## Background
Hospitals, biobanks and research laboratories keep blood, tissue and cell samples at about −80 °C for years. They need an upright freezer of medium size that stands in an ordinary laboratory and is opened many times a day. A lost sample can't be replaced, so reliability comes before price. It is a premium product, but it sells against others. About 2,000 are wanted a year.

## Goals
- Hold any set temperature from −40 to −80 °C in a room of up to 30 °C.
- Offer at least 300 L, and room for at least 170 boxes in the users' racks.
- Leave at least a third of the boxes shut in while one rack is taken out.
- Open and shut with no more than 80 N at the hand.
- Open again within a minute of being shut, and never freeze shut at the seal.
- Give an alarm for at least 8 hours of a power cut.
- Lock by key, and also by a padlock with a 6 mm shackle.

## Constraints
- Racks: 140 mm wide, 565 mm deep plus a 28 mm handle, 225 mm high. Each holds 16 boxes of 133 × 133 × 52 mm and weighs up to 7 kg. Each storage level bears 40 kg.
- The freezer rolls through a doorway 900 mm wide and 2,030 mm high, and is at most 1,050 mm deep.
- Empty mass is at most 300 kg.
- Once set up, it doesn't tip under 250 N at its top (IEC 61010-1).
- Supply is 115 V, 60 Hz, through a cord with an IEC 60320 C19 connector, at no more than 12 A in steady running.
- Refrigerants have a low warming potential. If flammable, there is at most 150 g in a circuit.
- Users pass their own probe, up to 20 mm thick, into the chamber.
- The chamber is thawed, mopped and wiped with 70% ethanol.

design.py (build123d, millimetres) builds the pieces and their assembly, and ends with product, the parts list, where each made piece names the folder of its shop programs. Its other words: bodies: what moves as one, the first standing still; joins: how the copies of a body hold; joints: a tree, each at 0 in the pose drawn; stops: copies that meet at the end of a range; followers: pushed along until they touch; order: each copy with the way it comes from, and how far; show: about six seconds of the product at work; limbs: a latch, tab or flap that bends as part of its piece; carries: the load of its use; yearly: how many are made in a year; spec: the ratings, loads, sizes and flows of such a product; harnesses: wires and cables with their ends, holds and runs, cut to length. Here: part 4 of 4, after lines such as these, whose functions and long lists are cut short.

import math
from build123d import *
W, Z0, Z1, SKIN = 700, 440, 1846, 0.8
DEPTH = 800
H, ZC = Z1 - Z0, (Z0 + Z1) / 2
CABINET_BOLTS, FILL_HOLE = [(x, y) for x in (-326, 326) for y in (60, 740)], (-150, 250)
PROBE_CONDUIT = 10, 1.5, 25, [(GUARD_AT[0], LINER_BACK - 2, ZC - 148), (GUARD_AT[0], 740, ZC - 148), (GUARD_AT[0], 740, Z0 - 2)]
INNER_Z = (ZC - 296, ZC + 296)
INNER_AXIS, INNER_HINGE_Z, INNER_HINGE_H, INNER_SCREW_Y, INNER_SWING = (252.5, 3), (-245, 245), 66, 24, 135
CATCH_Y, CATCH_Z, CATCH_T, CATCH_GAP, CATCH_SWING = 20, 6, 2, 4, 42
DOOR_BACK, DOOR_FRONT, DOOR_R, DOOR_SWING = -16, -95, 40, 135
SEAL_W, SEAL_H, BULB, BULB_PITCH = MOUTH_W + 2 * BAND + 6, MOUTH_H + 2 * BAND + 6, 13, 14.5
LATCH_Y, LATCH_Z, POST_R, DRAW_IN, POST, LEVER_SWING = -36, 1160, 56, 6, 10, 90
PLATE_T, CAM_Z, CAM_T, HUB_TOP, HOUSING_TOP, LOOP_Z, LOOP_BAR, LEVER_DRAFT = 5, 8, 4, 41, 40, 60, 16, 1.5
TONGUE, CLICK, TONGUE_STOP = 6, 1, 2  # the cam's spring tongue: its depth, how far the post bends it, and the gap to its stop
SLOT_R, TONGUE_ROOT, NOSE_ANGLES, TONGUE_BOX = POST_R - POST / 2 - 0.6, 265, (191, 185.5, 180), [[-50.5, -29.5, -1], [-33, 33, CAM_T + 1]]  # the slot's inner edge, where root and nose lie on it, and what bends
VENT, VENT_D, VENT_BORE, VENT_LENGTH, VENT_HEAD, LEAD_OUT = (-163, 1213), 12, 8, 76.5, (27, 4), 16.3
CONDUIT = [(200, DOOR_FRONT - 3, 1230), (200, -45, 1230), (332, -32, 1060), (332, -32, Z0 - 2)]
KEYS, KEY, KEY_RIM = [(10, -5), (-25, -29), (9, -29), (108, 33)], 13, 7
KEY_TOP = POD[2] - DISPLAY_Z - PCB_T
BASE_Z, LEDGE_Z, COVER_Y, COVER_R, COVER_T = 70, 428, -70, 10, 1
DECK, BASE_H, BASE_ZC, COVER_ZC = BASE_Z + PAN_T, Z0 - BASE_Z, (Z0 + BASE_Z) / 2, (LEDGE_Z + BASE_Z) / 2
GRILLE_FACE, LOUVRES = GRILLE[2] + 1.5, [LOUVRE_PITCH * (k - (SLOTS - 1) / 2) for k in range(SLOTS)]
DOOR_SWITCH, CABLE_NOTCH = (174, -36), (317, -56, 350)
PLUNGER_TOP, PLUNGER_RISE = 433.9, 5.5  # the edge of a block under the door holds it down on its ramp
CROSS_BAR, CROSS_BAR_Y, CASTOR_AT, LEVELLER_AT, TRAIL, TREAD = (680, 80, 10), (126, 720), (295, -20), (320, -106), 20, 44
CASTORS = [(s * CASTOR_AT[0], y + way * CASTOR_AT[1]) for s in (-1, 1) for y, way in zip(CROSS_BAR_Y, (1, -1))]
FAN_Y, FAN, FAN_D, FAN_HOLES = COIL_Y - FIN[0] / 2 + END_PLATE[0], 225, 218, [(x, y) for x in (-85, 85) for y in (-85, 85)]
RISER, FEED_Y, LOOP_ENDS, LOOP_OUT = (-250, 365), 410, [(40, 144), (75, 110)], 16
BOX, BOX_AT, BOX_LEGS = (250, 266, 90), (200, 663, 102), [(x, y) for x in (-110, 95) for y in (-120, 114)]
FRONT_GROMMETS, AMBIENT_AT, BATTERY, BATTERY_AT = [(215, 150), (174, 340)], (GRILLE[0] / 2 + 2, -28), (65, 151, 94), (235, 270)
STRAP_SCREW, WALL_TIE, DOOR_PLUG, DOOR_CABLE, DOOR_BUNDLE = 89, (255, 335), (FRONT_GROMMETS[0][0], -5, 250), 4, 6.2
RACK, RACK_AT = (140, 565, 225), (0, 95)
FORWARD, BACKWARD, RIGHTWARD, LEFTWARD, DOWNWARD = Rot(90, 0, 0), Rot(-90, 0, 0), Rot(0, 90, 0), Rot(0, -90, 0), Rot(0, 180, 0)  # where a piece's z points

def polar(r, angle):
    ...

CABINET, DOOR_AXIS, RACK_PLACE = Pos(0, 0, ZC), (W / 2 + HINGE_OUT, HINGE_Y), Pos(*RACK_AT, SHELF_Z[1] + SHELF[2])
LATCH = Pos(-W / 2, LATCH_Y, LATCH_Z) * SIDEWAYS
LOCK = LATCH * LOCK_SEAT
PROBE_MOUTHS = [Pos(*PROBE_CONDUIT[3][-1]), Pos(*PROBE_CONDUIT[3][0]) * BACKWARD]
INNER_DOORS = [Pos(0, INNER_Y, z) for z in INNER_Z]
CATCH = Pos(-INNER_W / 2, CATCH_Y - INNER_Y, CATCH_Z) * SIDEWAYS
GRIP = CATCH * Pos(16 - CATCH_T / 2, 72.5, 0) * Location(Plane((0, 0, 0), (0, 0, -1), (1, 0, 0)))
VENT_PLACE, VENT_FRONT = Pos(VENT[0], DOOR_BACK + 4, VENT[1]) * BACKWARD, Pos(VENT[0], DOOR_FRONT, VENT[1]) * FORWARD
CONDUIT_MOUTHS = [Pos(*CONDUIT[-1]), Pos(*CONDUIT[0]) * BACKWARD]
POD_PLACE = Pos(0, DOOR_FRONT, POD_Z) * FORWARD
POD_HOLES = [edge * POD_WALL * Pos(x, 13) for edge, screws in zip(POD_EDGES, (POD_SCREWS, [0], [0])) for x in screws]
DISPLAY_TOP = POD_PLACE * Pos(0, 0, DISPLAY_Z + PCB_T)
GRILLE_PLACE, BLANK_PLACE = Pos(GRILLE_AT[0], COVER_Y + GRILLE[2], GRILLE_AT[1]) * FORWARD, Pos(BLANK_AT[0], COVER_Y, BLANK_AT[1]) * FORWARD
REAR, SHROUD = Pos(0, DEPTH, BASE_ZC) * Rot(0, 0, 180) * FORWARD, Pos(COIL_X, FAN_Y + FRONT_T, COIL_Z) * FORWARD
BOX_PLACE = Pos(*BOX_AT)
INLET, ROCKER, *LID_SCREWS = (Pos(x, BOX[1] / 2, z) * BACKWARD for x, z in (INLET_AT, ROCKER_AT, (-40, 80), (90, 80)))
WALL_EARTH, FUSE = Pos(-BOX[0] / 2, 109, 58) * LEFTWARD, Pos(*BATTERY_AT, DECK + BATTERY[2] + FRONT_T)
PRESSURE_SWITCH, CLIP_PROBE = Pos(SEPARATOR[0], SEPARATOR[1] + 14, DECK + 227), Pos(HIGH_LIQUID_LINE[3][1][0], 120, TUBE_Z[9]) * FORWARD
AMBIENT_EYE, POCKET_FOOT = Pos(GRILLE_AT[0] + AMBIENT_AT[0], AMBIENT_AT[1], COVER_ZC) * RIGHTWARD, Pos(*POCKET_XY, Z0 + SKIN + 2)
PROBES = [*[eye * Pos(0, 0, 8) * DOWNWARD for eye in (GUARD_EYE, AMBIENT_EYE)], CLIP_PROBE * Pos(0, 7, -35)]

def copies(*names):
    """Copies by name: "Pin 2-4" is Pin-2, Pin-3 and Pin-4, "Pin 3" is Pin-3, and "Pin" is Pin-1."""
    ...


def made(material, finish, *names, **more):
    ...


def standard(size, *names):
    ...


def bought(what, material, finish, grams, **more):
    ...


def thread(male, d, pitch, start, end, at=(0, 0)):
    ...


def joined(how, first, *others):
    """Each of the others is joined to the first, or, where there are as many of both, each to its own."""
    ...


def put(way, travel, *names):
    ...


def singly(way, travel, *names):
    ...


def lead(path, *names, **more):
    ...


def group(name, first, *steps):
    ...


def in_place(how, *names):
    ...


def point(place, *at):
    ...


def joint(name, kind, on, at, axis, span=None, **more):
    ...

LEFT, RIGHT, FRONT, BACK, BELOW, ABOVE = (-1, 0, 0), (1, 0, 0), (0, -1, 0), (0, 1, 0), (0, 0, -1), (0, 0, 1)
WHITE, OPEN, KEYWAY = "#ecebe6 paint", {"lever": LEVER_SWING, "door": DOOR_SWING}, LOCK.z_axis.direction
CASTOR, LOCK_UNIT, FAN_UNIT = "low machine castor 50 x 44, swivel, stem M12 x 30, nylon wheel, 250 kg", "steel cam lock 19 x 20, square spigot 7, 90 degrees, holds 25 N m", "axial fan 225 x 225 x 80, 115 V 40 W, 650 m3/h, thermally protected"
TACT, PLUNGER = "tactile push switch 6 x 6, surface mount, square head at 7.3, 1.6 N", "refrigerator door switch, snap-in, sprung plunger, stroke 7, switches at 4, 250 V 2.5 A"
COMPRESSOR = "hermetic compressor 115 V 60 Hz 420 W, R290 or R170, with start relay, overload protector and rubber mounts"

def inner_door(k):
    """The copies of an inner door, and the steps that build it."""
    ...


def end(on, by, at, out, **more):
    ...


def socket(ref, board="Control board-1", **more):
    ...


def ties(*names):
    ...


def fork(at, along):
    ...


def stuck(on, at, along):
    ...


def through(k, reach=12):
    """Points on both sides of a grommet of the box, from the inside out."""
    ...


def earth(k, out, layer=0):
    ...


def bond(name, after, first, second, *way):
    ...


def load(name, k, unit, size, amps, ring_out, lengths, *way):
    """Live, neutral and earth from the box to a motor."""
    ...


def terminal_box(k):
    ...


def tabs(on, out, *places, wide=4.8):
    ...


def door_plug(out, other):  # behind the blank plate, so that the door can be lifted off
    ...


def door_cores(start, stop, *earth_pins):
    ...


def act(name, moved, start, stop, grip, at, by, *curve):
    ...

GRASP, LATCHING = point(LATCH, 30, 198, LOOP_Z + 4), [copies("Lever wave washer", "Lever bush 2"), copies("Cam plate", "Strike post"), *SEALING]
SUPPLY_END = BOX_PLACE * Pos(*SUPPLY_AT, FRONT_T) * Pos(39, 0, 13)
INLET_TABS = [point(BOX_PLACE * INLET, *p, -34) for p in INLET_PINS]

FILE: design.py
SENSORS = {"chamber": end("Probe-1", "lead", point(PROBES[0]), BELOW), "cascade": end("Cascade probe-1", "lead", point(POCKET_FOOT, 0, 0, -15), BELOW),
           "ambient": end("Probe-2", "lead", point(PROBES[1]), RIGHT), "condenser": end("Probe-3", "lead", point(PROBES[2]), BACK),
           "door": tabs("Door switch-1", BELOW, *[(DOOR_SWITCH[0] + x, DOOR_SWITCH[1], LEDGE_Z - 34) for x in (-4, 4)]),
           "pressure": tabs("Pressure switch-1", ABOVE, *[point(PRESSURE_SWITCH, x, 0, 64) for x in (-4, 4)])}
SENSOR_NETS = "T1", "GND", "T2", "GND", "T3", "GND", "T4", "GND", "DOOR", "GND", "VIN", "CUTOUT"
HARNESSES = [
    {"name": "Mains", "after": "Battery switch-1", "ends": {"inlet": tabs("Mains inlet-1", FRONT, *INLET_TABS[:2], wide=6.3), "board": socket("J1")},
     "runs": [["inlet", 115, [128, 732, 162], [147, 742, 142], [148, 766, 120], "board"]], "wires": [["L", "inlet.2", "board.1", "2.5 mm2 black", 10], ["N", "inlet.1", "board.2", "2.5 mm2 white", 10]]},
    bond("Earth", "Battery switch-1", tabs("Mains inlet-1", FRONT, INLET_TABS[2], wide=6.3), earth(1, LEFT), 85, [103, 733, 148], [88, 733, 125]),
    bond("Base earth", "Battery switch-1", earth(3, BELOW), earth(4, RIGHT), 115, [60, 774, 95]),
    bond("Cabinet earth", "Cabinet bolt-4", earth(4, LEFT, 1), earth(6, LEFT), 410, [-50, 775, 120], [-70, 775, 400]),
    {"name": "Supply in", "after": "Battery switch-1", "ends": {"board": socket("J2"), "unit": end("Power supply-1", "screw", point(SUPPLY_END, 0, 14, 0), RIGHT, row=list(FRONT), pitch=7.6)},
     "holds": {"floor": stuck("Electrics box-1", (150, 680, BOX_AT[2] + 4.5), FRONT)}, "runs": [{"via": ["board", 90, [150, 742, 112], "floor", 130, [160, 618, 110], [190, 605, 115], "unit"], "cover": "sleeve"}],
     "wires": [["L", "board.1", "unit.1", "0.75 mm2 black", 0.5], ["N", "board.2", "unit.2", "0.75 mm2 white", 0.5]]},
    {"name": "Supply out", "after": "Battery switch-1", "ends": {"unit": end("Power supply-1", "screw", point(SUPPLY_END, 0, -14, 0), RIGHT, row=list(FRONT), pitch=7.6), "board": socket("J6")},
     "runs": [{"via": ["unit", 140, [215, 570, 125], [237, 615, 145], "board"], "cover": "sleeve"}], "wires": [["GND", "unit.1", "board.2", "AWG22 blue", 1.2], ["VIN", "unit.2", "board.1", "AWG22 red", 1.2]]},
    load("Low stage", 1, terminal_box(2), "1 mm2", 4.5, (0.7, 0.7, 0), (75, 95, 165), "low", 155),
    load("High stage", 2, terminal_box(1), "1 mm2", 4.5, BACK, (80, 65, 175), "high 1", 175, "high 2", 185),
    load("Fan motor", 3, end("Fan-1", "lead", point(SHROUD * DOWNWARD, -(FAN - 1) / 2, 0, 55), RIGHT), "0.75 mm2", 0.5, (1, -0.3, 0), (80, 85, 160), "fan 1", 190, "fan 2", 190, "fan 3", 240),
    {"name": "Battery", "after": "Pan nut-6",
     "ends": {"board": socket("J7"), "switch": tabs("Battery switch-1", FRONT, *[point(BOX_PLACE * ROCKER, x, 0, -16) for x in (0, 7)]), "fuse": tabs("Battery fuse-1", BACK, *[point(FUSE, x, 49, 7) for x in (5, -5)]),
              **{pole: tabs("Battery-1", BACK, (BATTERY_AT[0] + x, BATTERY_AT[1] + 62, DECK + BATTERY[2] + 4.6)) for pole, x in (("plus", 22), ("minus", -22))}},
     "holds": {"y": fork((230, 600, 165), FRONT), "poles": fork((BATTERY_AT[0], 385, 150), (0, -0.5, 0.87)), **ties("battery")},
     "runs": [["board", 60, "y"], {"via": ["switch", 175, "y"], "cover": "sleeve"}, ["y", 210, *through(4), "battery", 105, "poles"], ["poles", 60, "minus"], ["poles", 65, "fuse"], ["fuse", 80, [246, 360, 195], "plus"]],
     "wires": [["PLUS", "plus.1", "fuse.1", "AWG20 red", 0.6], ["CELL", "fuse.2", "switch.1", "AWG20 red", 0.6], ["CELL", "switch.2", "board.1", "AWG20 red", 0.6], ["GND", "minus.1", "board.2", "AWG20 blue", 0.6]]},
    {"name": "Sensors", "after": "Rail screw-4", "ends": {"board": socket("J8", fitted_in_place=True), **SENSORS},
     "holds": {**ties("sensor 1", "sensor 2"), "roof": stuck("Shell floor-1", (230, 510, Z0 - 3), LEFT), "left": stuck("Shell floor-1", (-155, 465, Z0 - 3), LEFT), "front": fork((200, 130, 130), LEFT),
               "pocket": fork((174, -22, 340), FRONT), **{name: {"by": f"Probe bush-{k + 1}", **fork(point(PROBE_MOUTHS[k], 0, 0, 6), way)} for k, (name, way) in enumerate((("foot", ABOVE), ("head", FRONT)))}},
     "runs": [{"via": ["board", 255, *through(5), "sensor 1", 260, "sensor 2", 135, "front"], "cover": "tape"}, {"via": ["sensor 1", 440, [285, 420, 150], [285, 500, 400], "roof"], "cover": "tape"},
              ["roof", 300, [190, 560, 420], [130, 700, 400], "foot"], ["head", 50, "chamber"],
              {"via": ["foot", 578, *[point(Pos(FilletPolyline(*PROBE_CONDUIT[3], radius=PROBE_CONDUIT[2]) @ (k / 30))) for k in range(28, 0, -1)], "head"], "in": "Probe conduit-1", "dressed": True},
              ["roof", 393, [40, 480, 435], "left", 180, [-270, 464, 400], "cascade"], ["roof", 155, [140, 500, 420], "pressure"], ["front", 125, [140, 175, 135], "condenser"],
              {"via": ["front", 310, [174, 70, 300], [174, 15, 340], "pocket"], "cover": "sleeve"}, ["pocket", 50, "door"], ["pocket", 135, [165, -35, 270], "ambient"]],
     "wires": [[net, f"board.{k + 1}", f"{list(SENSORS)[k // 2]}.{k % 2 + 1}", "AWG24 " + ("blue" if net == "GND" else "yellow"), 0.05] for k, net in enumerate(SENSOR_NETS)]},
    {"name": "Door feed", "after": "Rail screw-4", "ends": {"board": socket("J9", fitted_in_place=True), "earth": earth(5, FRONT), "plug": door_plug(BELOW, "Door cable")}, "holds": ties("door 1", "door 2", "door 3"),
     "runs": [["board", 280, *through(6), "door 1", 135, "door 2", 130, "door 3", 400, [305, 130, 95], [230, 50, 145], [215, 10, 150], [215, -8, 152], "plug"], ["earth", 85, "door 1"]], **door_cores("board", "plug", "earth.1", "plug.5")},
    {"name": "Door cable", "after": "Lever cap-1", "ends": {"plug": door_plug(ABOVE, "Door feed"), "display": socket("J1", "Display board-1", fitted_in_place=True), "skin": {**earth(7, LEFT), "after": "Conduit-1"}},
     "holds": {"wall": {"tie": "Base front-1", **fork((WALL_TIE[0], -4, WALL_TIE[1]), RIGHT)},
               **{name: {"by": f"Cable bush-{k + 1}", **fork(point(CONDUIT_MOUTHS[k], 0, 0, 6), way)} for k, (name, way) in enumerate((("foot", ABOVE), ("head", FRONT)))}},
     "runs": [["plug", 105, [218, -8, 315], "wall"], {"via": ["wall", 215, [300, -25, 335], [330, -35, 370], "foot"], "cover": "sleeve"},
              {"via": ["foot", 860, *[point(Pos(FilletPolyline(*CONDUIT, radius=35) @ (k / 25))) for k in range(24, 0, -1)], "head"], "in": "Conduit-1", "dressed": True},
              ["head", 115, [185, -120, 1260], [160, -122, 1245], "display"], ["head", 120, [190, -122, 1210], [160, -108, 1185], "skin"]], **door_cores("plug", "display", "plug.5", "skin.1")},
    {"name": "Port heater", "after": "Port nut-1", "ends": {"heater": end("Port heater-1", "lead", point(VENT_PLACE, 7.5, 0, -55), RIGHT), "display": socket("J2", "Display board-1", fitted_in_place=True)},
     "runs": [["heater", 150, *[point(VENT_FRONT, LEAD_OUT, 0, z) for z in (-8, 8)], [-120, -108, 1170], "display"]],
     "wires": [["V12", "heater.1", "display.1", "AWG26 silicone red", 0.3], ["HEAT", "heater.2", "display.2", "AWG26 silicone red", 0.3]]},
]

product = {
    "name": "Upright -86 C freezer, 341 L",
    "yearly": 2000,
    "pieces": {
        **made("steel DC01", WHITE, "Left side", "Right side", "Shell top", "Shell floor", "Shell back", "Door skin", "Door top", "Door bottom", "Pod rail", "Pod bracket", "Side cover", "Rear cover",
               "Front cover", "Cover floor", "Cover ledge", "Grille rail", "Blank plate"),
        **made("steel DC01", "#d8d7d2 paint", "Base pan", "Side frame", "Base front"), **made("mild steel S235", "#d8d7d2 paint", "Cross bar", "Rear bar", "Ballast bar"),
        **made("galvanised steel DX51D", "zinc steel", "End plate", "Fan plate", "Electrics box", "Box lid", "Battery strap"),
        **made("galvanised steel DX51D", "#b4b8b6 paint", "Inner front skin", "Inner back skin"),
        **made("mild steel S235", WHITE, "Hinge bar", "Strike bar", "Latch bar", "Floor plate", "Earth tab"),
        **made("stainless steel 304", "stainless steel", "Liner", "Liner roof", "Liner floor", "Mullion", "Pilaster", "Shelf clip", "Shelf", "Nut plate", "Catch", "Keeper", "Latch plate", "Stop pin", "Probe guard", "Filter frame"),
        **made("spring steel", "nickel", "Cam plate"), **made("steel C45", "nickel", "Lock bolt"), **made("mild steel S235", "nickel", "Strike plate"), **made("case-hardening steel 16MnCr5", "nickel", "Strike post"),
        **made("bolt steel 23MnB4", "zinc steel", "Hinge pin"),
        **made("zinc", WHITE, "Hinge leaf"),
        **made("aluminium A356", WHITE, "Lever"),
        **made("aluminium 6061-T6", "aluminium", "Port tube"),
        **made("aluminium 1050-H14", "aluminium", "Fin pack"),
        **made("copper", "copper", "Hairpin", "Return bend", "Hot gas line", "Frame feed", "Frame loop", "Frame return", "High liquid line", "High capillary", "Exchanger outlet", "High return", "Suction line",
               "Precooler feed", "Precooler return", "Separator line", "Riser", "Low capillary", "Upper evaporator", "Middle evaporator", "Lower evaporator", "Nipple", "Low return", "Oil line", "Tank line", "Reducer"),
        **made("PC", "#e6e5de plastic", "Breaker rail", "Breaker left", "Breaker right", "Probe sleeve"), **made("PC", "#cfcdd6 plastic", "Inner rail", "Inner latch stile", "Inner hinge stile"),
        **made("PVC", "#e6e5de plastic", "Port sleeve"), **made("PVC", "#cfcdd6 plastic", "Trim rail", "Trim stile"),
        **made("ABS", "#ecebe6 plastic", "Pod", "Grille", "Door panel", "Port cup", "Key cap", "Oblong badge"), **made("rubber EPDM", "#ecebe6 rubber", "Lever cap"),
        **made("ABS", "black plastic", "Oval badge"),
        **made("PC", "#e9e5d2 plastic", "Finger pocket", "Catch grip"),
        **made("PC", "#9fa5a6 plastic", "Overlay"),
        **made("PC", "#1c2a8c clear", "Display window"), **made("PET", "clear", "Face film", flexible=True),
        **made("PA6", "#dedddb plastic", "Guide block"),
        **made("silicone", "#dcdbd6 rubber", "Bung"),
        **made("silicone", "#dcdbd6 rubber", "Gasket rail", "Gasket stile", tube=BULB), **made("silicone", "#dcdbd6 rubber", "Inner gasket rail", "Inner gasket stile", tube=8),
        **made("foam", "#e3d9a8 foam", "Cabinet foam", "Door foam", "Inner foam"),  # rigid polyurethane, foamed between the skins in a fixture
        **made("foam", "black foam", "Filter"),
        **made("FR4", "green", "Control board", "Display board"),
        **standard("TAPPING 3.5x9.5", "Cover screw", "Rail screw", "Shroud screw", "Guide screw", "Pod screw", "Lid screw", "Back screw"),
        "Blank screw": {"bought": "TAPPING 3.5x6.5", "finish": WHITE}, **standard("TAPPING 2.9x9.5", "Display screw"), "Guard screw": {"bought": "TAPPING 3.5x6.5", "material": "stainless steel 304", "finish": "stainless steel"},
        **standard("ISO10642 M5x12", "Hinge screw", "Latch screw"), **standard("ISO10642 M4x12", "Cam screw"), **standard("ISO7380 M5x12", "Strike screw"),
        **standard("ISO10642 M4x10", "Inner screw"), **standard("ISO7380 M4x10", "Keeper screw"), **standard("ISO7045 M4x8", "Box screw"), **standard("ISO7045 M4x12", "Fan screw"), **standard("ISO7045 M3x6", "Board screw", "Supply screw"),
        **standard("ISO4017 M8x12", "Cabinet bolt"), **standard("ISO4017 M4x8", "Lock screw"),
        **standard("ISO7040 M12", "Castor nut"), **standard("ISO7040 M8", "Vessel nut"), **standard("ISO4035 M10", "Foot nut"), **standard("ISO4035 M12x1", "Port nut"),
        **standard("ISO7040 M6", "Mount nut"), **standard("ISO10511 M4", "Earth nut", "Pan nut", "Fan nut"),
        **standard("NYLON M10", "Hinge washer"),
        **standard("STUD M6x30", "Compressor stud"), **standard("STUD M4x12", "Earth stud", "Pan stud"), **standard("STANDOFF M4x32", "Box leg"), **standard("STANDOFF M3x10", "Board leg"),
        **standard("MAGNET 6x3", "Magnet"),
        "Catch washer": bought("nylon spacer 15 x 4, bore 5.3", "PA6", "white plastic", 0.7),
        "Mount washer": bought("large washer 6.4 x 24 x 1.6", "steel", "zinc steel", 5),
        "Mount sleeve": bought("spacer sleeve 9 x 16, bore 6.4", "steel", "zinc steel", 4),
        "Lever pivot": bought("shoulder screw 12 x 40, M10, ISO 7379, class 12.9, with locking patch", "alloy steel 42CrMo4", "zinc steel", 58, threads=[thread(True, 10, 1.5, 0, -16)]),
        "Catch pivot": bought("shoulder screw 5 x 10, M4, low head 9 x 2, stainless, with locking patch", "stainless steel 304", "stainless steel", 4, threads=[thread(True, 4, 0.7, 0, -8)]),
        "Lever wave washer": bought("crest-to-crest wave spring washer 13 x 18, free height 6, 130 N at 3", "stainless spring steel 301", "stainless steel", 1.5),
        "Catch wave washer": bought("crest-to-crest wave spring washer 5.3 x 8, free height 4, 30 N at 2", "stainless spring steel 301", "stainless steel", 0.2),
        "Lever bush": bought("flanged plain bush 12 x 14 x 12, flange 20, plastic", "acetal (POM)", "grey plastic", 1),
        "Lock barrel": bought(LOCK_UNIT, "steel", "chrome", 26, threads=[thread(True, 19, 1, 0, -20)]),
        "Lock plug": bought(LOCK_UNIT, "steel", "chrome", 22, threads=[thread(False, 4, 0.7, -23, -14)]),

        "Lock nut": bought("thin nut M19 x 1 of the cam lock", "steel", "zinc steel", 3, threads=[thread(False, 19, 1, 0, 3)]),
        "Lock washer": bought("wide washer 4.3 x 12 x 1, ISO 7093", "steel", "zinc steel", 0.8),
        "Inner pin leaf": bought("lift-off hinge 66, pin leaf, stainless", "stainless steel 304", "stainless steel", 55),
        "Inner socket leaf": bought("lift-off hinge 66, socket leaf, stainless", "stainless steel 304", "stainless steel", 50),
        "Castor stem": bought(CASTOR, "steel", "zinc steel", 190, threads=[thread(True, 12, 1.75, 0, 30)]),
        "Castor fork": bought(CASTOR, "steel", "zinc steel", 170),
        "Castor wheel": bought(CASTOR, "PA6", "black plastic", 95),
        "Levelling foot": bought("adjustable foot with ball joint, stud M10 x 70, base 50, 350 kg", "steel", "black paint", 70, threads=[thread(True, 10, 1.5, 24, 94)]),
        "Side vacuum panel": bought("vacuum insulation panel 1290 x 680 x 20", "glass fibre in foil", "aluminium", 4200),
        "Top vacuum panel": bought("vacuum insulation panel 620 x 680 x 20", "glass fibre in foil", "aluminium", 2000),
        "Back vacuum panel": bought("vacuum insulation panel 600 x 1000 x 20", "glass fibre in foil", "aluminium", 2900),
        "Door vacuum panel": bought("vacuum insulation panel 580 x 460 x 20", "glass fibre in foil", "aluminium", 1300),
        "Compressor": bought(COMPRESSOR, "steel", "black paint", 16500),
        "Rubber mount": bought(COMPRESSOR, "rubber NR", "black rubber", 12),
        "Fan": bought(FAN_UNIT, "aluminium A380", "black paint", 1400),
        "Fan guard": bought("wire finger guard for a fan 225", "steel", "chrome", 110),
        "Impeller": bought(FAN_UNIT, "steel", "black paint", 600),
        "Cascade exchanger": bought("brazed plate heat exchanger 206 x 76, 14 plates, 45 bar", "stainless steel 316", "copper", 1200),
        "Oil separator": bought("oil separator 60 x 227 with float valve, 45 bar", "steel", "black paint", 1500, threads=[thread(True, 8, 1.25, 0, -14)]),
        "Expansion tank": bought("expansion tank 102 x 330, 2.4 L, 30 bar", "steel", "black paint", 1900, threads=[thread(True, 8, 1.25, 0, -25)]),
        "Accumulator": bought("suction accumulator 40 x 200 with standpipe and oil bleed hole, holds 0.15 L, 30 bar", "copper", "copper", 290),
        "Tee": bought("brazing tee 4 x 4 x 2.5", "copper", "copper", 6),
        "Drier": bought("filter drier 20 x 100, molecular sieve 15 g", "copper", "copper", 60),
        "Charging valve": bought("refrigerant access valve 1/4 inch with cap and tail 4", "brass", "brass", 25),
        "Pressure switch": bought("high-pressure switch, opens at 25 bar, 250 V 3 A", "brass", "brass", 45),
        "Pipe sleeve": bought("closed-cell foam pipe insulation, bore 10, wall 19, slit, self-sealing", "foam", "black foam", 110),
        "Pipe seal": bought("butyl sealing tape with foil face, 110 x 1.5", "rubber", "aluminium", 75),
        "Loop seal": bought("butyl sealing tape with foil face, 80 x 1.5", "rubber", "aluminium", 20),
        "Duct seal": bought("self-adhesive foam sealing tape 10 x 9, squeezed to 6.5", "foam", "black foam", 5),
        "Light pipe": bought("press-fit light pipe 3 x 10 with crush ribs", "PC", "clear", 0.1),
        "Foil patch": bought("self-adhesive aluminium foil patch 50", "aluminium", "aluminium", 1),
        "Edge trim": bought("self-adhesive rubber edge trim for sheet 1", "rubber", "light grey rubber", 2),
        "Port heater": bought("sleeve heater 12 V 3 W, self-limiting PTC, bore 12 x 45", "silicone", "red rubber", 8),
        "Port filter": bought("open-cell foam air filter, round 8.6 x 30", "foam", "black foam", 0.1),
        "Conduit": bought("flexible corrugated conduit 16", "PP", "black plastic", 45, flexible=True),
        "Cable bush": bought("split rubber cable bush 14 x 12, bore 6.2", "rubber", "black rubber", 2),
        "Probe conduit": bought("flexible corrugated conduit 10", "PP", "black plastic", 15, flexible=True),
        "Probe bush": bought("split silicone cable bush 8 x 12, bore 2.4", "silicone", "light grey rubber", 0.6),
        "Grommet": bought("rubber grommet 16 x 12 x 1.5", "rubber", "black rubber", 1),
        **dict.fromkeys(("Heater grommet", "Pocket grommet"), bought("rubber grommet 8 x 5 x 0.8", "rubber", "black rubber", 0.4)),
        "Probe grommet": bought("silicone grommet 9 x 5 x 1.2", "silicone", "light grey rubber", 0.5),
        "Power supply": bought("enclosed power supply 13.8 V 25 W, 1.8 A, 78 x 51 x 28", "aluminium", "aluminium", 170, threads=[thread(False, 3, 0.5, 0, 6, (x, 0)) for x in (-27.5, 27.5)]),
        "Mains inlet": bought("IEC appliance inlet C20, 16 A, with 2-pole switch and thermal circuit breaker 15 A, snap-in, 1.5 mm", "PA6", "black plastic", 65),
        "Battery fuse": bought("self-adhesive blade fuse holder with fuse 3 A", "PA6", "black plastic", 8),
        "Battery switch": bought("rectangular rocker switch 21 x 15, cut-out 19.2 x 13, 1-pole, 10 A", "PA6", "black plastic", 4),
        "Battery": bought("sealed lead-acid battery 12 V 7 Ah, 151 x 65 x 94", "ABS", "black plastic", 2200),
        "Door switch": bought(PLUNGER, "PA6", "black plastic", 10),
        "Switch plunger": bought(PLUNGER, "acetal (POM)", "black plastic", 2),
        "Cascade probe": bought("Pt1000 temperature sensor, stainless sheath 6 x 200", "stainless steel 316", "stainless steel", 22),
        "Probe pocket": bought("sensor pocket 8 x 200, bore 6.4, closed end", "stainless steel 304", "stainless steel", 30),
        "Probe": bought("Pt1000 temperature sensor, class A, stainless sheath 6 x 70", "stainless steel 316", "stainless steel", 10),
        "Probe clip": bought("sensor clip for pipe 8 and sensor 6", "stainless spring steel 301", "stainless steel", 2, flexible=True),
        "Temperature display": bought("LED display, 3 digits 14.2 high, on a spacer, common cathode, 2 V 10 mA", "epoxy", "black plastic", 6),
        "Small display": bought("LED display, 3 digits 9.1 high, on a spacer, common cathode, 2 V 10 mA", "epoxy", "black plastic", 2),
        "Key switch": bought(TACT, "PA6", "black plastic", 0.3),
        "Key stem": bought(TACT, "PA6", "black plastic", 0.1),
        "Rack": bought("freezer rack for 16 cryoboxes, 140 x 565 x 225, filled", "stainless steel 304", "stainless steel", 7000, prop=True),  # rack and box are the user's
        "Cryobox": bought("cryobox 133 x 133 x 52", "PC", "#3c78c8 plastic", 300, prop=True),
    },
    "bodies": {
        "cabinet": copies("Base pan"),
        "door": copies("Door skin", "Door top", "Door bottom", "Hinge bar 4-6", "Latch bar", "Door vacuum panel 1-2", "Conduit", "Cable bush 1-2", "Door foam", "Door panel", "Trim rail 1-2", "Trim stile 1-2",
                       "Gasket rail 1-2", "Gasket stile 1-2", "Port cup", "Port sleeve", "Port tube", "Port heater", "Port filter", "Port nut", "Heater grommet", "Oval badge", "Oblong badge",
                       "Hinge leaf 4-6", "Hinge screw 10-18", "Guide block 2-3", "Guide screw 3-6", "Foil patch 2", "Latch plate", "Latch screw 1-2", "Stop pin", "Lever wave washer", "Lever pivot", "Pod",
                       "Pod rail", "Pod bracket 1-2", "Pod screw 1-5", "Earth tab 2", "Earth stud 7", "Earth nut 7", "Overlay", "Display window", "Face film", "Light pipe 1-14", "Display board", "Display screw 1-6", "Temperature display", "Small display 1-2", "Key switch 1-4"),
        "lever": copies("Lever", "Cam plate", "Cam screw 1-3", "Lever bush 1-2", "Lever cap", "Lock barrel", "Lock nut"),
        "lock": copies("Lock plug", "Lock bolt", "Lock washer", "Lock screw"),
        **{f"{level} door": inner_door(k)[0] for k, level in enumerate(("lower", "upper"))},
        **{f"{level} catch": copies(f"Catch {k}", f"Catch grip {k}") for k, level in enumerate(("lower", "upper"), 1)},
        **{f"key {k}": copies(f"Key stem {k}", f"Key cap {k}") for k in range(1, 5)},
        **{f"{part} {k}": copies(f"{name} {k}") for part, name in (("swivel", "Castor fork"), ("wheel", "Castor wheel")) for k in range(1, 5)},
        "plunger": copies("Switch plunger"), "fan": copies("Impeller"), "grille": copies("Grille", "Magnet 1-4", "Filter", "Filter frame"), "rack": copies("Rack"), "cryobox": copies("Cryobox"),
    },
    "joins": [
        *joined("weld", "Base pan", "Side frame 1-2", "Cross bar", "Rear bar", "Ballast bar"), *joined("weld", "Side frame 1", "Base front"), *joined("weld", "Side frame 2", "Base front"),
        *joined("weld", "Front cover", "Cover floor", "Cover ledge"), *joined("weld", "Cover floor", "Grille rail 1-2"), *joined("weld", "Cover ledge", "Grille rail 1-2"),
        *joined("weld", "Left side", "Shell top", "Shell floor", "Strike bar"), *joined("weld", "Right side", "Shell top", "Shell floor", "Hinge bar 1-3"),
        *joined("weld", "Shell floor", "Floor plate 1-4", "Earth tab 1"), *joined("weld", "Liner", "Liner roof", "Liner floor", "Pilaster 1-4", "Mullion"),
        *joined("weld", "Strike plate", "Strike post"), *joined("weld", "Latch plate", "Stop pin"),
        *joined("weld", "Door skin", "Door top", "Door bottom", "Hinge bar 4-6", "Latch bar", "Pod rail", "Pod bracket 1-2", "Earth tab 2"),
        *[j for k in (1, 2) for j in joined("weld", f"Breaker rail {k}", "Breaker left", "Breaker right")],  # on a hot plate, at the mitres
        *joined("glue", "Liner", "Breaker left", "Breaker right"), *joined("glue", "Liner floor", "Breaker rail 1"), *joined("glue", "Liner roof", "Breaker rail 2"),  # silicone sealant
        *[j for k in range(4) for j in joined("glue", f"Inner rail {k + 1}", f"Inner latch stile {k // 2 + 1}", f"Inner hinge stile {k // 2 + 1}")],  # at the mitres
        # What is glued to a foam is held by the foam's own bond as it cures
        *joined("glue", "Cabinet foam", "Left side", "Right side", "Shell top", "Shell floor", "Shell back", "Liner", "Liner roof", "Liner floor", "Breaker rail 1-2", "Breaker left", "Breaker right",
                "Side vacuum panel 1-2", "Top vacuum panel", "Back vacuum panel", "Probe sleeve", "Cascade exchanger"),
        *joined("glue", "Breaker right", "Nut plate 1-4"), *joined("glue", "Breaker left", "Nut plate 5-6"),  # taped on, then foamed in
        *joined("glue", "Liner", "Upper evaporator", "Middle evaporator", "Lower evaporator"), *joined("glue", "Cascade exchanger", "Probe pocket"), *joined("glue", "Frame loop", "Breaker rail 1-2", "Breaker left", "Breaker right"),  # heat-conducting mastic under foil tape, then foamed in
        *joined("glue", "Door foam", "Door skin", "Door panel", "Door vacuum panel 1-2", "Trim rail 1-2", "Trim stile 1-2", "Port sleeve"),
        *joined("glue", "Door skin", "Oval badge", "Oblong badge"), *joined("glue", "Pod", "Face film"), *joined("glue", "Face film", "Overlay", "Display window"), *joined("glue", "Grille", "Magnet 1-4"), *joined("glue", "Filter frame", "Filter"),
        *joined("glue", "Shell floor", "Foil patch 1", "Pipe seal", "Loop seal"), *joined("glue", "Door bottom", "Foil patch 2"), *joined("glue", "Base front", "Duct seal"),
        *joined("glue", "Port tube", "Port heater"), *joined("glue", "Front cover", "Edge trim"), *joined("glue", "Battery strap", "Battery fuse"),
        *[j for names in ("Inner rail 1-4", "Inner latch stile 1-2", "Inner hinge stile 1-2", "Inner front skin 1-2", "Inner back skin 1-2", "Finger pocket 1-2", "Nut plate 7-12") for j in joined("glue", "Inner foam 1-2", names)],
        *joined("snap", "Trim rail 1-2", "Gasket rail 1-2"), *joined("snap", "Inner rail 1-4", "Inner gasket rail 1-4"),  # the stiles' feet catch in their grooves likewise
        *[j for k in (1, 2) for j in joined("glue", f"Gasket rail {k}", "Gasket stile 1-2")],  # silicone adhesive at the mitres
        *[j for k in range(4) for j in joined("glue", f"Inner gasket rail {k + 1}", "Inner gasket stile " + ("1-2", "3-4")[k // 2])],
        *joined("snap", "Electrics box", "Mains inlet", "Battery switch", "Grommet 1-6"), *joined("snap", "Base front", "Grommet 7-8"), *joined("snap", "Probe guard", "Probe grommet 1"), *joined("snap", "Grille rail 1", "Probe grommet 2"),
        *joined("snap", "Cover ledge", "Door switch"), *joined("snap", "Door skin", "Heater grommet"), *joined("snap", "Shell floor", "Pocket grommet"),
        *joined("overmould", "Catch 1-2", "Catch grip 1-2"), *joined("clamp", "Probe clip", "High liquid line", "Probe 3"),
        *joined("press", "Hinge leaf 1-3", "Hinge pin 1-3"), *joined("press", "Lever", "Lever bush 1-2", "Lever cap"),
        *joined("press", "Key stem 1-4", "Key cap 1-4"), *joined("press", "Probe sleeve", "Bung 1-2"), *joined("press", "Port tube", "Port filter"), *joined("press", "Probe grommet 1-2", "Probe 1-2"),
        *joined("press", "Base pan", "Compressor stud 1-8", "Box leg 1-4", "Pan stud 1-6", "Earth stud 4-5"), *joined("press", "Electrics box", "Board leg 1-6", "Earth stud 1-3"), *joined("press", "Earth tab 1-2", "Earth stud 6-7"),  # self-clinching
        *joined("press", "Grille", "Filter"), *joined("press", "Conduit", "Cable bush 1-2"), *joined("press", "Probe conduit", "Probe bush 1-2"), *joined("press", "Pocket grommet", "Cascade probe"), *joined("press", "Pod", "Light pipe 1-14"),
        *joined("press", "Fin pack", "Hairpin 1-5"),  # the tubes slide in and are then expanded into the fins' collars
        *joined("glue", "Suction line 1-2", "Pipe sleeve 1-2"),
        *[[shelf, clip, how] for clip, shelf, how in joined("rests", "Shelf 1-3", "Shelf clip 1-12")],
        *[j for k in range(3) for j in joined("rests", "Pilaster 1-4", f"Shelf clip {4 * k + 1}-{4 * k + 4}")],
        *joined("solder", "Display board", "Temperature display", "Small display 1-2", "Key switch 1-4"),
        *[[a, b, "solder"] for circuit in (  # in the order of flow; torch-brazed with silver alloy
            copies("Compressor 1", "Hot gas line", "Hairpin 2", "Frame feed", "Frame loop", "Frame return", "Hairpin 3", "Return bend 1", "Hairpin 4", "Return bend 2", "Hairpin 5", "High liquid line", "Drier 2",
                   "Reducer 4", "High capillary", "Reducer 3", "Cascade exchanger", "Exchanger outlet", "Accumulator 1", "High return", "Suction line 1", "Compressor 1", "Charging valve"),
            copies("Compressor 2", "Precooler feed", "Hairpin 1", "Precooler return", "Oil separator", "Separator line", "Drier 1", "Riser", "Cascade exchanger", "Reducer 2", "Low capillary", "Reducer 1",
                   "Upper evaporator", "Nipple 1", "Middle evaporator", "Nipple 2", "Lower evaporator", "Accumulator 2", "Low return", "Suction line 2", "Compressor 2", "Tee", "Oil line", "Oil separator", "Pressure switch"),
            copies("Tee", "Tank line", "Expansion tank")) for a, b in zip(circuit, circuit[1:])], *joined("solder", "Oil separator", "Charging valve 2"),
        *joined("solder", "High return", "High capillary"), *joined("solder", "Low return", "Low capillary"),  # soft solder, along a metre
    ],
    "joints": [  # the levelling feet are screwed up to roll it and down to stand it; here they are fixed
        joint("door", "hinge", "cabinet", (*DOOR_AXIS, ZC), ABOVE, (0, DOOR_SWING), after={"lever": LEVER_SWING}),  # captive while latched; once open it lifts off its pins
        joint("lever", "hinge", "door", point(LATCH), RIGHT, (0, LEVER_SWING), holds_by=copies("Cam plate", "Strike post")),  # the cam's tongue keeps it shut; open, it lies on its stop, steadied by the wave washer
        joint("lock", "hinge", "lever", point(LOCK), -KEYWAY, (0, 90), holds_by=copies("Lock plug", "Lock barrel")),
        *[j for k, level in enumerate(("lower", "upper")) for j in (
            joint(f"{level} door", "hinge", "cabinet", (*INNER_AXIS, INNER_Z[k]), ABOVE, (0, INNER_SWING), after={**OPEN, f"{level} catch": CATCH_SWING}),  # once open they lift off their pins, the upper first
            joint(f"{level} catch", "hinge", f"{level} door", point(INNER_DOORS[k] * CATCH), RIGHT, (0, CATCH_SWING), after=OPEN, holds_by=copies(f"Catch wave washer {k + 1}", f"Catch {k + 1}")))],
        joint("rack", "slide", "cabinet", point(RACK_PLACE), FRONT, (0, 1600), after={**OPEN, "upper catch": CATCH_SWING, "upper door": INNER_SWING}, loose=True),
        joint("cryobox", "slide", "rack", point(RACK_PLACE, 0, 70, 1), LEFT, (0, 140), after={**OPEN, "upper catch": CATCH_SWING, "upper door": INNER_SWING, "rack": 250}, loose=True),
        joint("grille", "slide", "cabinet", point(GRILLE_PLACE), FRONT, (0, 60), loose=True, holds_by=copies("Magnet 1", "Grille rail 2")),
        joint("plunger", "slide", "cabinet", (*DOOR_SWITCH, PLUNGER_TOP), ABOVE, (0, PLUNGER_RISE)),
        joint("fan", "hinge", "cabinet", point(SHROUD), BACK),
        *[joint(f"key {k}", "slide", "door", point(DISPLAY_TOP, *p), BACK, (0, 0.25)) for k, p in enumerate(KEYS, 1)],
        *[j for k, (x, y) in enumerate(CASTORS, 1) for j in (joint(f"swivel {k}", "hinge", "cabinet", (x, y, BASE_Z), ABOVE), joint(f"wheel {k}", "hinge", f"swivel {k}", (x, y + TRAIL, 25), RIGHT))],
    ],
    "stops": [
        {"joint": "door", "at": DOOR_SWING, "between": copies("Hinge leaf 5", "Hinge leaf 2")},
        *[{"joint": "lever", "at": at, "between": copies("Cam plate", "Stop pin")} for at in (0, LEVER_SWING)],
    ],
    "limbs": [{"name": "tongue", "of": "Cam plate-1", "box": TONGUE_BOX, "at": point(LATCH, *polar(SLOT_R - TONGUE / 2, TONGUE_ROOT - 6), CAM_Z + CAM_T / 2), "axis": list(RIGHT), "range": [0, 1.5]}],
    "followers": [{"joint": "plunger", "between": copies("Switch plunger", "Guide block 3"), "toward": 1}, {"joint": "tongue", "between": ["tongue", "Strike post-1"], "toward": -1}],
    # Base, shell, front cover and door skin are welded and coated before anything else goes on them. An inner door is poured from above and closed by its last rail as the foam rises
    # The pipes in the walls are leak-tested before foaming; both circuits are leak-tested, evacuated and charged, with 110 g of R290 and 70 g of R170, before the covers go on
    # Hinge, strike, latch, cam and lock screws and the cabinet's bolts go in with threadlocker
    "order": [
        {"put": copies("Base pan")}, put(BELOW, 45, "Compressor stud 1-8", "Box leg 1-4", "Pan stud 1-6", "Earth stud 4-5"), put(ABOVE, 60, "Cross bar", "Rear bar", "Ballast bar"),
        put(LEFT, 60, "Side frame 1"), put(RIGHT, 60, "Side frame 2"), put(FRONT, 20, "Base front"), put(FRONT, 20, "Grommet 7-8"), put(BACK, 20, "Duct seal"),
        *[put(BELOW, 40, f"Castor stem {k}", f"Castor fork {k}", f"Castor wheel {k}") for k in range(1, 5)], put(ABOVE, 40, "Castor nut 1-4"),
        group("condenser", "Fin pack", put(RIGHT, 30, "End plate 1"), put(LEFT, 30, "End plate 2"), put(LEFT, 330, "Hairpin 1-5"), put(RIGHT, 30, "Return bend 1-2")),
        put(ABOVE, 380, "@condenser"), *[lead([(0, 0, 10), (s * 45, 0, 0), (0, 0, 380)], names) for s, names in ((-1, "Pan nut 1-2"), (1, "Pan nut 3-4"))],
        group("fan", "Fan plate", put(BACK, 20, "Fan", "Impeller"), put(FRONT, 45, "Fan screw 1-4"), put(BACK, 20, "Fan guard"), put(BACK, 20, "Fan screw 5-8"),
              *[lead([(0, 10 - 20 * (k // 4), 0), (0, 0, 100 if FAN_HOLES[k % 4][1] > 0 else -100)], f"Fan nut {k + 1}") for k in range(8)]),
        put(BACK, 100, "@fan"), put(BACK, 20, "Shroud screw 1-4"),
        *[step for k in (1, 2) for step in (group(f"foot {k}", f"Levelling foot {k}", put(ABOVE, 45, f"Foot nut {k}")), put(BELOW, 110, f"@foot {k}"))],
        put(ABOVE, 380, "Compressor 1", "Rubber mount 1-4"), put(ABOVE, 380, "Compressor 2", "Rubber mount 5-8"), put(ABOVE, 35, "Mount sleeve 1-8"), put(ABOVE, 30, "Mount washer 1-8"), put(ABOVE, 30, "Mount nut 1-8"),
        put(ABOVE, 390, "Oil separator", "Expansion tank"), put(BELOW, 20, "Vessel nut 1-2"), put(RIGHT, 20, "Tee"), lead([(20, 0, 0), (0, 0, 340)], "Oil line"), put(ABOVE, 300, "Tank line"), put(RIGHT, 20, "Charging valve 1-2"),
        group("electrics", "Electrics box", put(BELOW, 20, "Board leg 1-6", "Earth stud 1-2"), lead([(15, 0, 0), (0, 0, 50)], "Earth stud 3"), put(LEFT, 20, "Grommet 1-3"), put(FRONT, 20, "Grommet 4-6"), put(ABOVE, 100, "Power supply"),
              put(BELOW, 20, "Supply screw 1-2"), put(BACK, 50, "Mains inlet")),
        put(BACK, 300, "@electrics"), put(ABOVE, 100, "Box screw 1-4"), put(ABOVE, 100, "Control board"), put(ABOVE, 100, "Board screw 1-6"), put(BACK, 40, "Battery switch"), put(ABOVE, 100, "Earth nut 1-2"),
        put(LEFT, 20, "Earth nut 3"),
        group("liner", "Liner", put(ABOVE, 20, "Liner roof"), put(BELOW, 20, "Liner floor"), lead([(0, -660, 0)], "Pilaster 1", "Pilaster 3"), lead([(30, 0, 0), (0, -660, 0)], "Pilaster 2"),
              lead([(-30, 0, 0), (0, -660, 0)], "Pilaster 4"), put(FRONT, 30, "Mullion"),
              group("evaporator", "Upper evaporator", *singly(BACK, 20, "Nipple 1", "Middle evaporator"), *singly(RIGHT, 20, "Nipple 2", "Lower evaporator")),
              put(BACK, 650, "@evaporator"), put(FRONT, 20, "Reducer 1"), put(ABOVE, 20, "Accumulator 2"), lead([(0, 0, 12), (-100, 0, 0)], "Low return"),
              group("exchanger", "Cascade exchanger", put(FRONT, 20, "Reducer 2-3", "Exchanger outlet"), put(ABOVE, 20, "Accumulator 1"), put(BACK, 20, "Probe pocket"), lead([(0, -12, 0), (-100, 0, 0)], "High capillary"),
                    lead([(0, 0, 12), (-100, 0, 0)], "High return"), lead([(0, -12, 0), (-100, 0, 0)], "Riser")), put(LEFT, 120, "@exchanger"), lead([(0, -12, 0), (-130, 0, 0)], "Low capillary")),
        group("cabinet", "Shell floor", put(ABOVE, 70, "Floor plate 1-4"), group("cabinet earth", "Earth tab 1", put(ABOVE, 20, "Earth stud 6")), put(BELOW, 20, "@cabinet earth"),
              group("left side", "Left side", put(RIGHT, 60, "Strike bar")), put(LEFT, 60, "@left side"), group("right side", "Right side", put(LEFT, 60, "Hinge bar 1-3")), put(RIGHT, 60, "@right side"), put(ABOVE, 70, "Shell top"),
              *[lead([way, (0, 760, 0)], name) for name, way in (("Side vacuum panel 1", (30, 0, 0)), ("Side vacuum panel 2", (-30, 0, 0)), ("Top vacuum panel", (0, 0, -30)))],
              lead([(0, 58, 100), (0, 760, 0)], "Frame loop", turn={"at": [0, (LOOP_ENDS[0][1] + LOOP_ENDS[1][1]) / 2, Z0], "axis": list(LEFT), "angle": 30}), lead([(0, 0, 96), (0, 800, 0)], "@liner"),
              group("breaker", "Breaker rail 1", put(LEFT, 60, "Breaker left"), put(RIGHT, 60, "Breaker right"), put(ABOVE, 60, "Breaker rail 2"), put(LEFT, 60, "Nut plate 5-6"), put(RIGHT, 60, "Nut plate 1-4")),
              put(FRONT, 90, "@breaker"), put(BACK, 120, "Probe sleeve"), in_place("threaded", "Probe conduit"), in_place("opened", "Pipe seal", "Loop seal"), put(BELOW, 20, "Pocket grommet"),
              group("back", "Shell back", put(FRONT, 30, "Back vacuum panel")), put(BACK, 30, "@back"), put(BACK, 20, "Back screw 1-10"), in_place("poured", "Cabinet foam"), put(BELOW, 20, "Foil patch 1")),
        put(ABOVE, 100, "@cabinet"), *[lead([(0, 0, -70), (0, (DEPTH / 2 - y) / 2, 0), (x / 4, 0, 0)], f"Cabinet bolt {k}") for k, (x, y) in enumerate(CABINET_BOLTS, 1)],
        put(ABOVE, 20, "Earth nut 4"), put(BELOW, 20, "Earth nut 6"),
        *singly(RIGHT, 600, "Reducer 4", "Drier 1-2"), *[lead([(12, 0, 0), (0, 0, -30), (0, 40, 0), (600, 0, 0)], f"Suction line {k}") for k in (1, 2)],
        lead([(200, 0, 0), (0, 0, 20), (0, 110, 0), (300, 0, 0)], "High liquid line"), put(RIGHT, 500, "Separator line"),
        *[lead([(140, 0, 0), (0, 110, 0), (300, 0, 0)], name) for name in ("Hot gas line", "Frame return", "Frame feed", "Precooler feed")], lead([(0, 0, 12), (260, 0, 0)], "Pressure switch"),
        lead([(100, 0, 0), (0, 110, 0), (200, 0, 0)], "Precooler return"), in_place("opened", "Pipe sleeve 1-2"),
        group("clipped probe", "Probe clip", put(BACK, 60, "Probe 3")), lead([(0, 0, 20), (60, 0, 0), (0, 100, 0), (200, 0, 0)], "@clipped probe"), lead([(0, 0, -250), (-80, 0, 0)], "Cascade probe"),
        group("chamber probe", "Probe guard", put(BELOW, 20, "Probe grommet 1"), put(BELOW, 80, "Probe 1")), lead([(0, -30, 0), (0, 0, -40), (0, -700, 0)], "@chamber probe"), put(FRONT, 30, "Guard screw 1-2"),
        put(BELOW, 20, "Probe bush 1"), put(FRONT, 20, "Probe bush 2"),
        lead([(0, 0, 45), (200, 0, 0)], "Battery"), lead([(0, 0, 105), (200, 0, 0)], "Battery strap"), put(ABOVE, 30, "Battery fuse"), put(ABOVE, 110, "Pan nut 5-6"),
        group("front cover", "Front cover", put(BELOW, 20, "Cover floor"), put(BACK, 80, "Grille rail 1-2"), put(ABOVE, 20, "Cover ledge"), put(ABOVE, 45, "Door switch", "Switch plunger"),
              put(RIGHT, 20, "Probe grommet 2"), put(RIGHT, 80, "Probe 2")),
        put(FRONT, 80, "@front cover"), put(FRONT, 90, "Rail screw 1-4"), lead([(0, 3, 0), (0, 0, 6), (20, 0, 0)], "Edge trim"),
        put(FRONT, 30, "Bung 1"), put(BACK, 30, "Bung 2"),
        *[lead([(0, 0, 7), (s * 20, 0, 0), (0, 0, 50), (0, -700, 0)], *[f"Shelf clip {4 * k + first}-{4 * k + first + 1}" for k in range(3)]) for s, first in ((1, 1), (-1, 3))],
        lead([(0, 0, 25), (0, -700, 0)], "Shelf 1-3"), group("rack", "Rack", put(LEFT, 150, "Cryobox")), put(FRONT, 680, "@rack"),
        put(LEFT, 20, "Inner pin leaf 1-4"), put(LEFT, 20, "Inner screw 1-8"), put(RIGHT, 20, "Keeper 1-2"), put(RIGHT, 20, "Keeper screw 1-4"),
        *[step for k in (0, 1) for step in (inner_door(k)[1], lead([(0, 0, 16.4), (0, -90, 0)], f"@inner door {k}"))],
        put(FRONT, 20, "Guide block 1"), put(FRONT, 20, "Guide screw 1-2"), group("strike", "Strike plate", put(LEFT, 20, "Strike post")), put(LEFT, 20, "@strike"), put(LEFT, 30, "Strike screw 1-2"),
        put(RIGHT, 20, "Hinge leaf 1-3"), put(RIGHT, 30, "Hinge screw 1-9"), put(ABOVE, 100, "Hinge pin 1-3"), put(ABOVE, 60, "Hinge washer 1-3"),
        group("door", "Door skin", lead([(-60, 0, 0), (0, 50, 0)], "Hinge bar 4-6"), lead([(60, 0, 0), (0, 50, 0)], "Latch bar"), put(ABOVE, 70, "Door top"), put(BELOW, 70, "Door bottom"),
              group("door earth", "Earth tab 2", put(BACK, 20, "Earth stud 7")), put(FRONT, 20, "@door earth"), put(FRONT, 20, "Pod rail", "Pod bracket 1-2"), put(FRONT, 20, "Heater grommet", "Oval badge", "Oblong badge"), put(BACK, 90, "Door vacuum panel 1-2", "Port sleeve"), in_place("threaded", "Conduit"),
              put(FRONT, 20, "Earth nut 7"), put(BACK, 20, "Door panel"), put(BACK, 20, "Trim rail 1-2"), put(BACK, 20, "Trim stile 1-2"),
              group("port", "Port cup", put(BACK, 100, "Port tube"), put(FRONT, 80, "Port heater", "Port filter")), put(BACK, 110, "@port"), put(FRONT, 30, "Port nut"),
              in_place("poured", "Door foam"), put(BELOW, 20, "Foil patch 2"), put(BELOW, 20, "Cable bush 1"), put(FRONT, 20, "Cable bush 2"),
              put(BACK, 20, "Gasket rail 1-2"), put(BACK, 20, "Gasket stile 1-2"), put(BACK, 20, "Guide block 2"), put(BACK, 20, "Guide screw 3-4"), put(BELOW, 20, "Guide block 3"), put(BELOW, 20, "Guide screw 5-6"),
              put(RIGHT, 20, "Hinge leaf 4-6"), put(RIGHT, 30, "Hinge screw 10-18"), group("latch plate", "Latch plate", put(LEFT, 20, "Stop pin")), put(LEFT, 20, "@latch plate"), put(LEFT, 30, "Latch screw 1-2")),
        lead([(0, 0, 42), (0, -120, 0)], "@door"),
        group("lever", "Lever", put(RIGHT, 20, "Lever bush 1"), put(LEFT, 50, "Lever bush 2"), put(KEYWAY, 50, "Lock barrel", "Lock plug"),
              *[lead([KEYWAY * -back, (45, 0, 0)], name) for name, back in (("Lock nut", 19), ("Lock bolt", 4), ("Lock washer", 1), ("Lock screw", 9))], put(RIGHT, 20, "Cam plate"), put(RIGHT, 20, "Cam screw 1-3")),
        lead([(-4.5, 0, 0), (0, -160, 0)], "@lever", turn={"at": point(LATCH), "axis": list(RIGHT), "angle": LEVER_SWING}),
        put(LEFT, 40, "Lever wave washer"), put(LEFT, 90, "Lever pivot"), put(LEFT, 30, "Lever cap"), lead([(0, 0, 60), (60, 0, 0)], "Earth nut 5"),
        group("pod", "Pod", put(FRONT, 20, "Light pipe 1-14"), *singly(FRONT, 20, "Face film", "Overlay", "Display window"),
              group("display", "Display board", put(FRONT, 20, "Temperature display", "Small display 1-2"), *[put(FRONT, 20, f"Key switch {k}", f"Key stem {k}") for k in range(1, 5)], put(FRONT, 20, "Key cap 1-4")),
              put(BACK, 60, "@display"), put(BACK, 60, "Display screw 1-6")),
        put(FRONT, 40, "@pod"), *[put((POD_PLACE * p).z_axis.direction, 20, f"Pod screw {k}") for k, p in enumerate(POD_HOLES, 1)],
        lead([(0, 0, 17), (0, 300, 0)], "Box lid"), put(BACK, 20, "Lid screw 1-2"),
        put(LEFT, 20, "Side cover 1"), put(RIGHT, 20, "Side cover 2"), put(BACK, 20, "Rear cover"), put(LEFT, 20, "Cover screw 1-4"), put(RIGHT, 20, "Cover screw 5-8"), put(BACK, 20, "Cover screw 9-12"),
        put(FRONT, 20, "Blank plate"), put(FRONT, 20, "Blank screw 1-4"),
        group("grille", "Grille", group("filter", "Filter frame", put(FRONT, 20, "Filter")), put(BACK, 20, "Magnet 1-4", "@filter")), put(FRONT, 30, "@grille"),
    ],
    "harnesses": HARNESSES,
    "spec": {
        "size": [None, None, Z1], "volts": 115, "watts": 900, "range_c": [-86, 32], "hot": {"Port heater-1": 40}, "meets": ["water", "ethanol"], "wetted": copies("Liner", "Shelf 1-3"),
        "flows": [{"of": "air", "bar": 0.02, "in": point(VENT_PLACE, 0, 0, -14), "out": point(VENT_PLACE, 0, 0, -40), "bore": 6}],  # as far as the open-cell filter, through which it goes on to the room
        "loads": [{"joint": "lever", "newtons": 150}, {"in": "Upper evaporator-1", "bar": 25}],
        "acts": [
            act("key press", "key 1", 0, 0.25, "Key cap-1", point(DISPLAY_TOP, *KEYS[0], KEY_TOP), ["dome of the switch", "Face film-1"], (0, 0.5), (0.15, 2.2), (0.2, 1.9), (0.25, 4)),
            act("freezer latch", "lever", 0, LEVER_SWING, "Lever-1", GRASP, LATCHING, (0, 25), (1, 46), (1.8, 49), (4, 41), (7, 27), (10, 21), (18, 21), (38, 8), (56, 0), (LEVER_SWING, -1)),
            act("door", "door", 0, DOOR_SWING, "Lever-1", GRASP, ["suction", "ice", copies("Hinge leaf 5", "Hinge washer 2")], (0, 0), (0.3, 55), (2, 8), (10, 2), (DOOR_SWING, 2)),
            act("inner catch", "upper catch", 0, CATCH_SWING, "Catch grip-2", point(INNER_DOORS[1] * GRIP, 38, 10), [copies("Catch wave washer 2", "Catch 2")], (0, 3), (12, 3), (25, 1), (CATCH_SWING, 1)),
            *[act(f"{level} inner door", f"{level} door", 0, INNER_SWING, f"Catch grip-{k + 1}", point(INNER_DOORS[k] * GRIP, 38, 10), ["ice"], (0, 0), (0.5, 12), (3, 1), (INNER_SWING, 1))
              for k, level in enumerate(("lower", "upper"))],
            act("drawer", "rack", 0, 300, "Rack-1", point(RACK_PLACE, 0, -25, RACK[2] / 2 + 6), [copies("Rack", "Shelf 2")], (0, 0), (1, 28), (5, 22), (300, 22)),
            act("box from rack", "cryobox", 0, 140, "Cryobox-1", point(RACK_PLACE, 66.5, 70, 27), [copies("Cryobox", "Rack")], (0, 0), (1, 1.2), (140, 1)),
            act("freezer latch shut", "lever", LEVER_SWING, 0, "Lever-1", GRASP, LATCHING, (LEVER_SWING, 2), (65, 8), (47, 25), (38, 27), (18, 22), (11, 22), (9, 33), (8, 36), (6.5, 38), (5, 36), (3, 29), (1, 21), (0, 21)),
            act("grille off", "grille", 0, 60, "Grille-1", point(GRILLE_PLACE, 0, LOUVRES[6] + 9, GRILLE_FACE), copies("Magnet 1-4"), (0, 38), (1, 12), (3, 2), (8, 0), (60, 0)),
        ],
    },
    "show": [
        {"light": True, "seconds": 0.4}, {"move": {"lever": LEVER_SWING, "fan": 720}, "seconds": 0.8}, {"move": {"door": DOOR_SWING}, "seconds": 1.6},
        {"move": {"upper catch": CATCH_SWING}, "seconds": 0.5}, {"move": {"upper door": 130}, "seconds": 1.2}, {"move": {"rack": 260}, "seconds": 1}, {"move": {"cryobox": 80}, "seconds": 0.6},
    ],
    "carries": [{"on": [shelf], "newtons": 490} for shelf in copies("Shelf 1-3")],
}
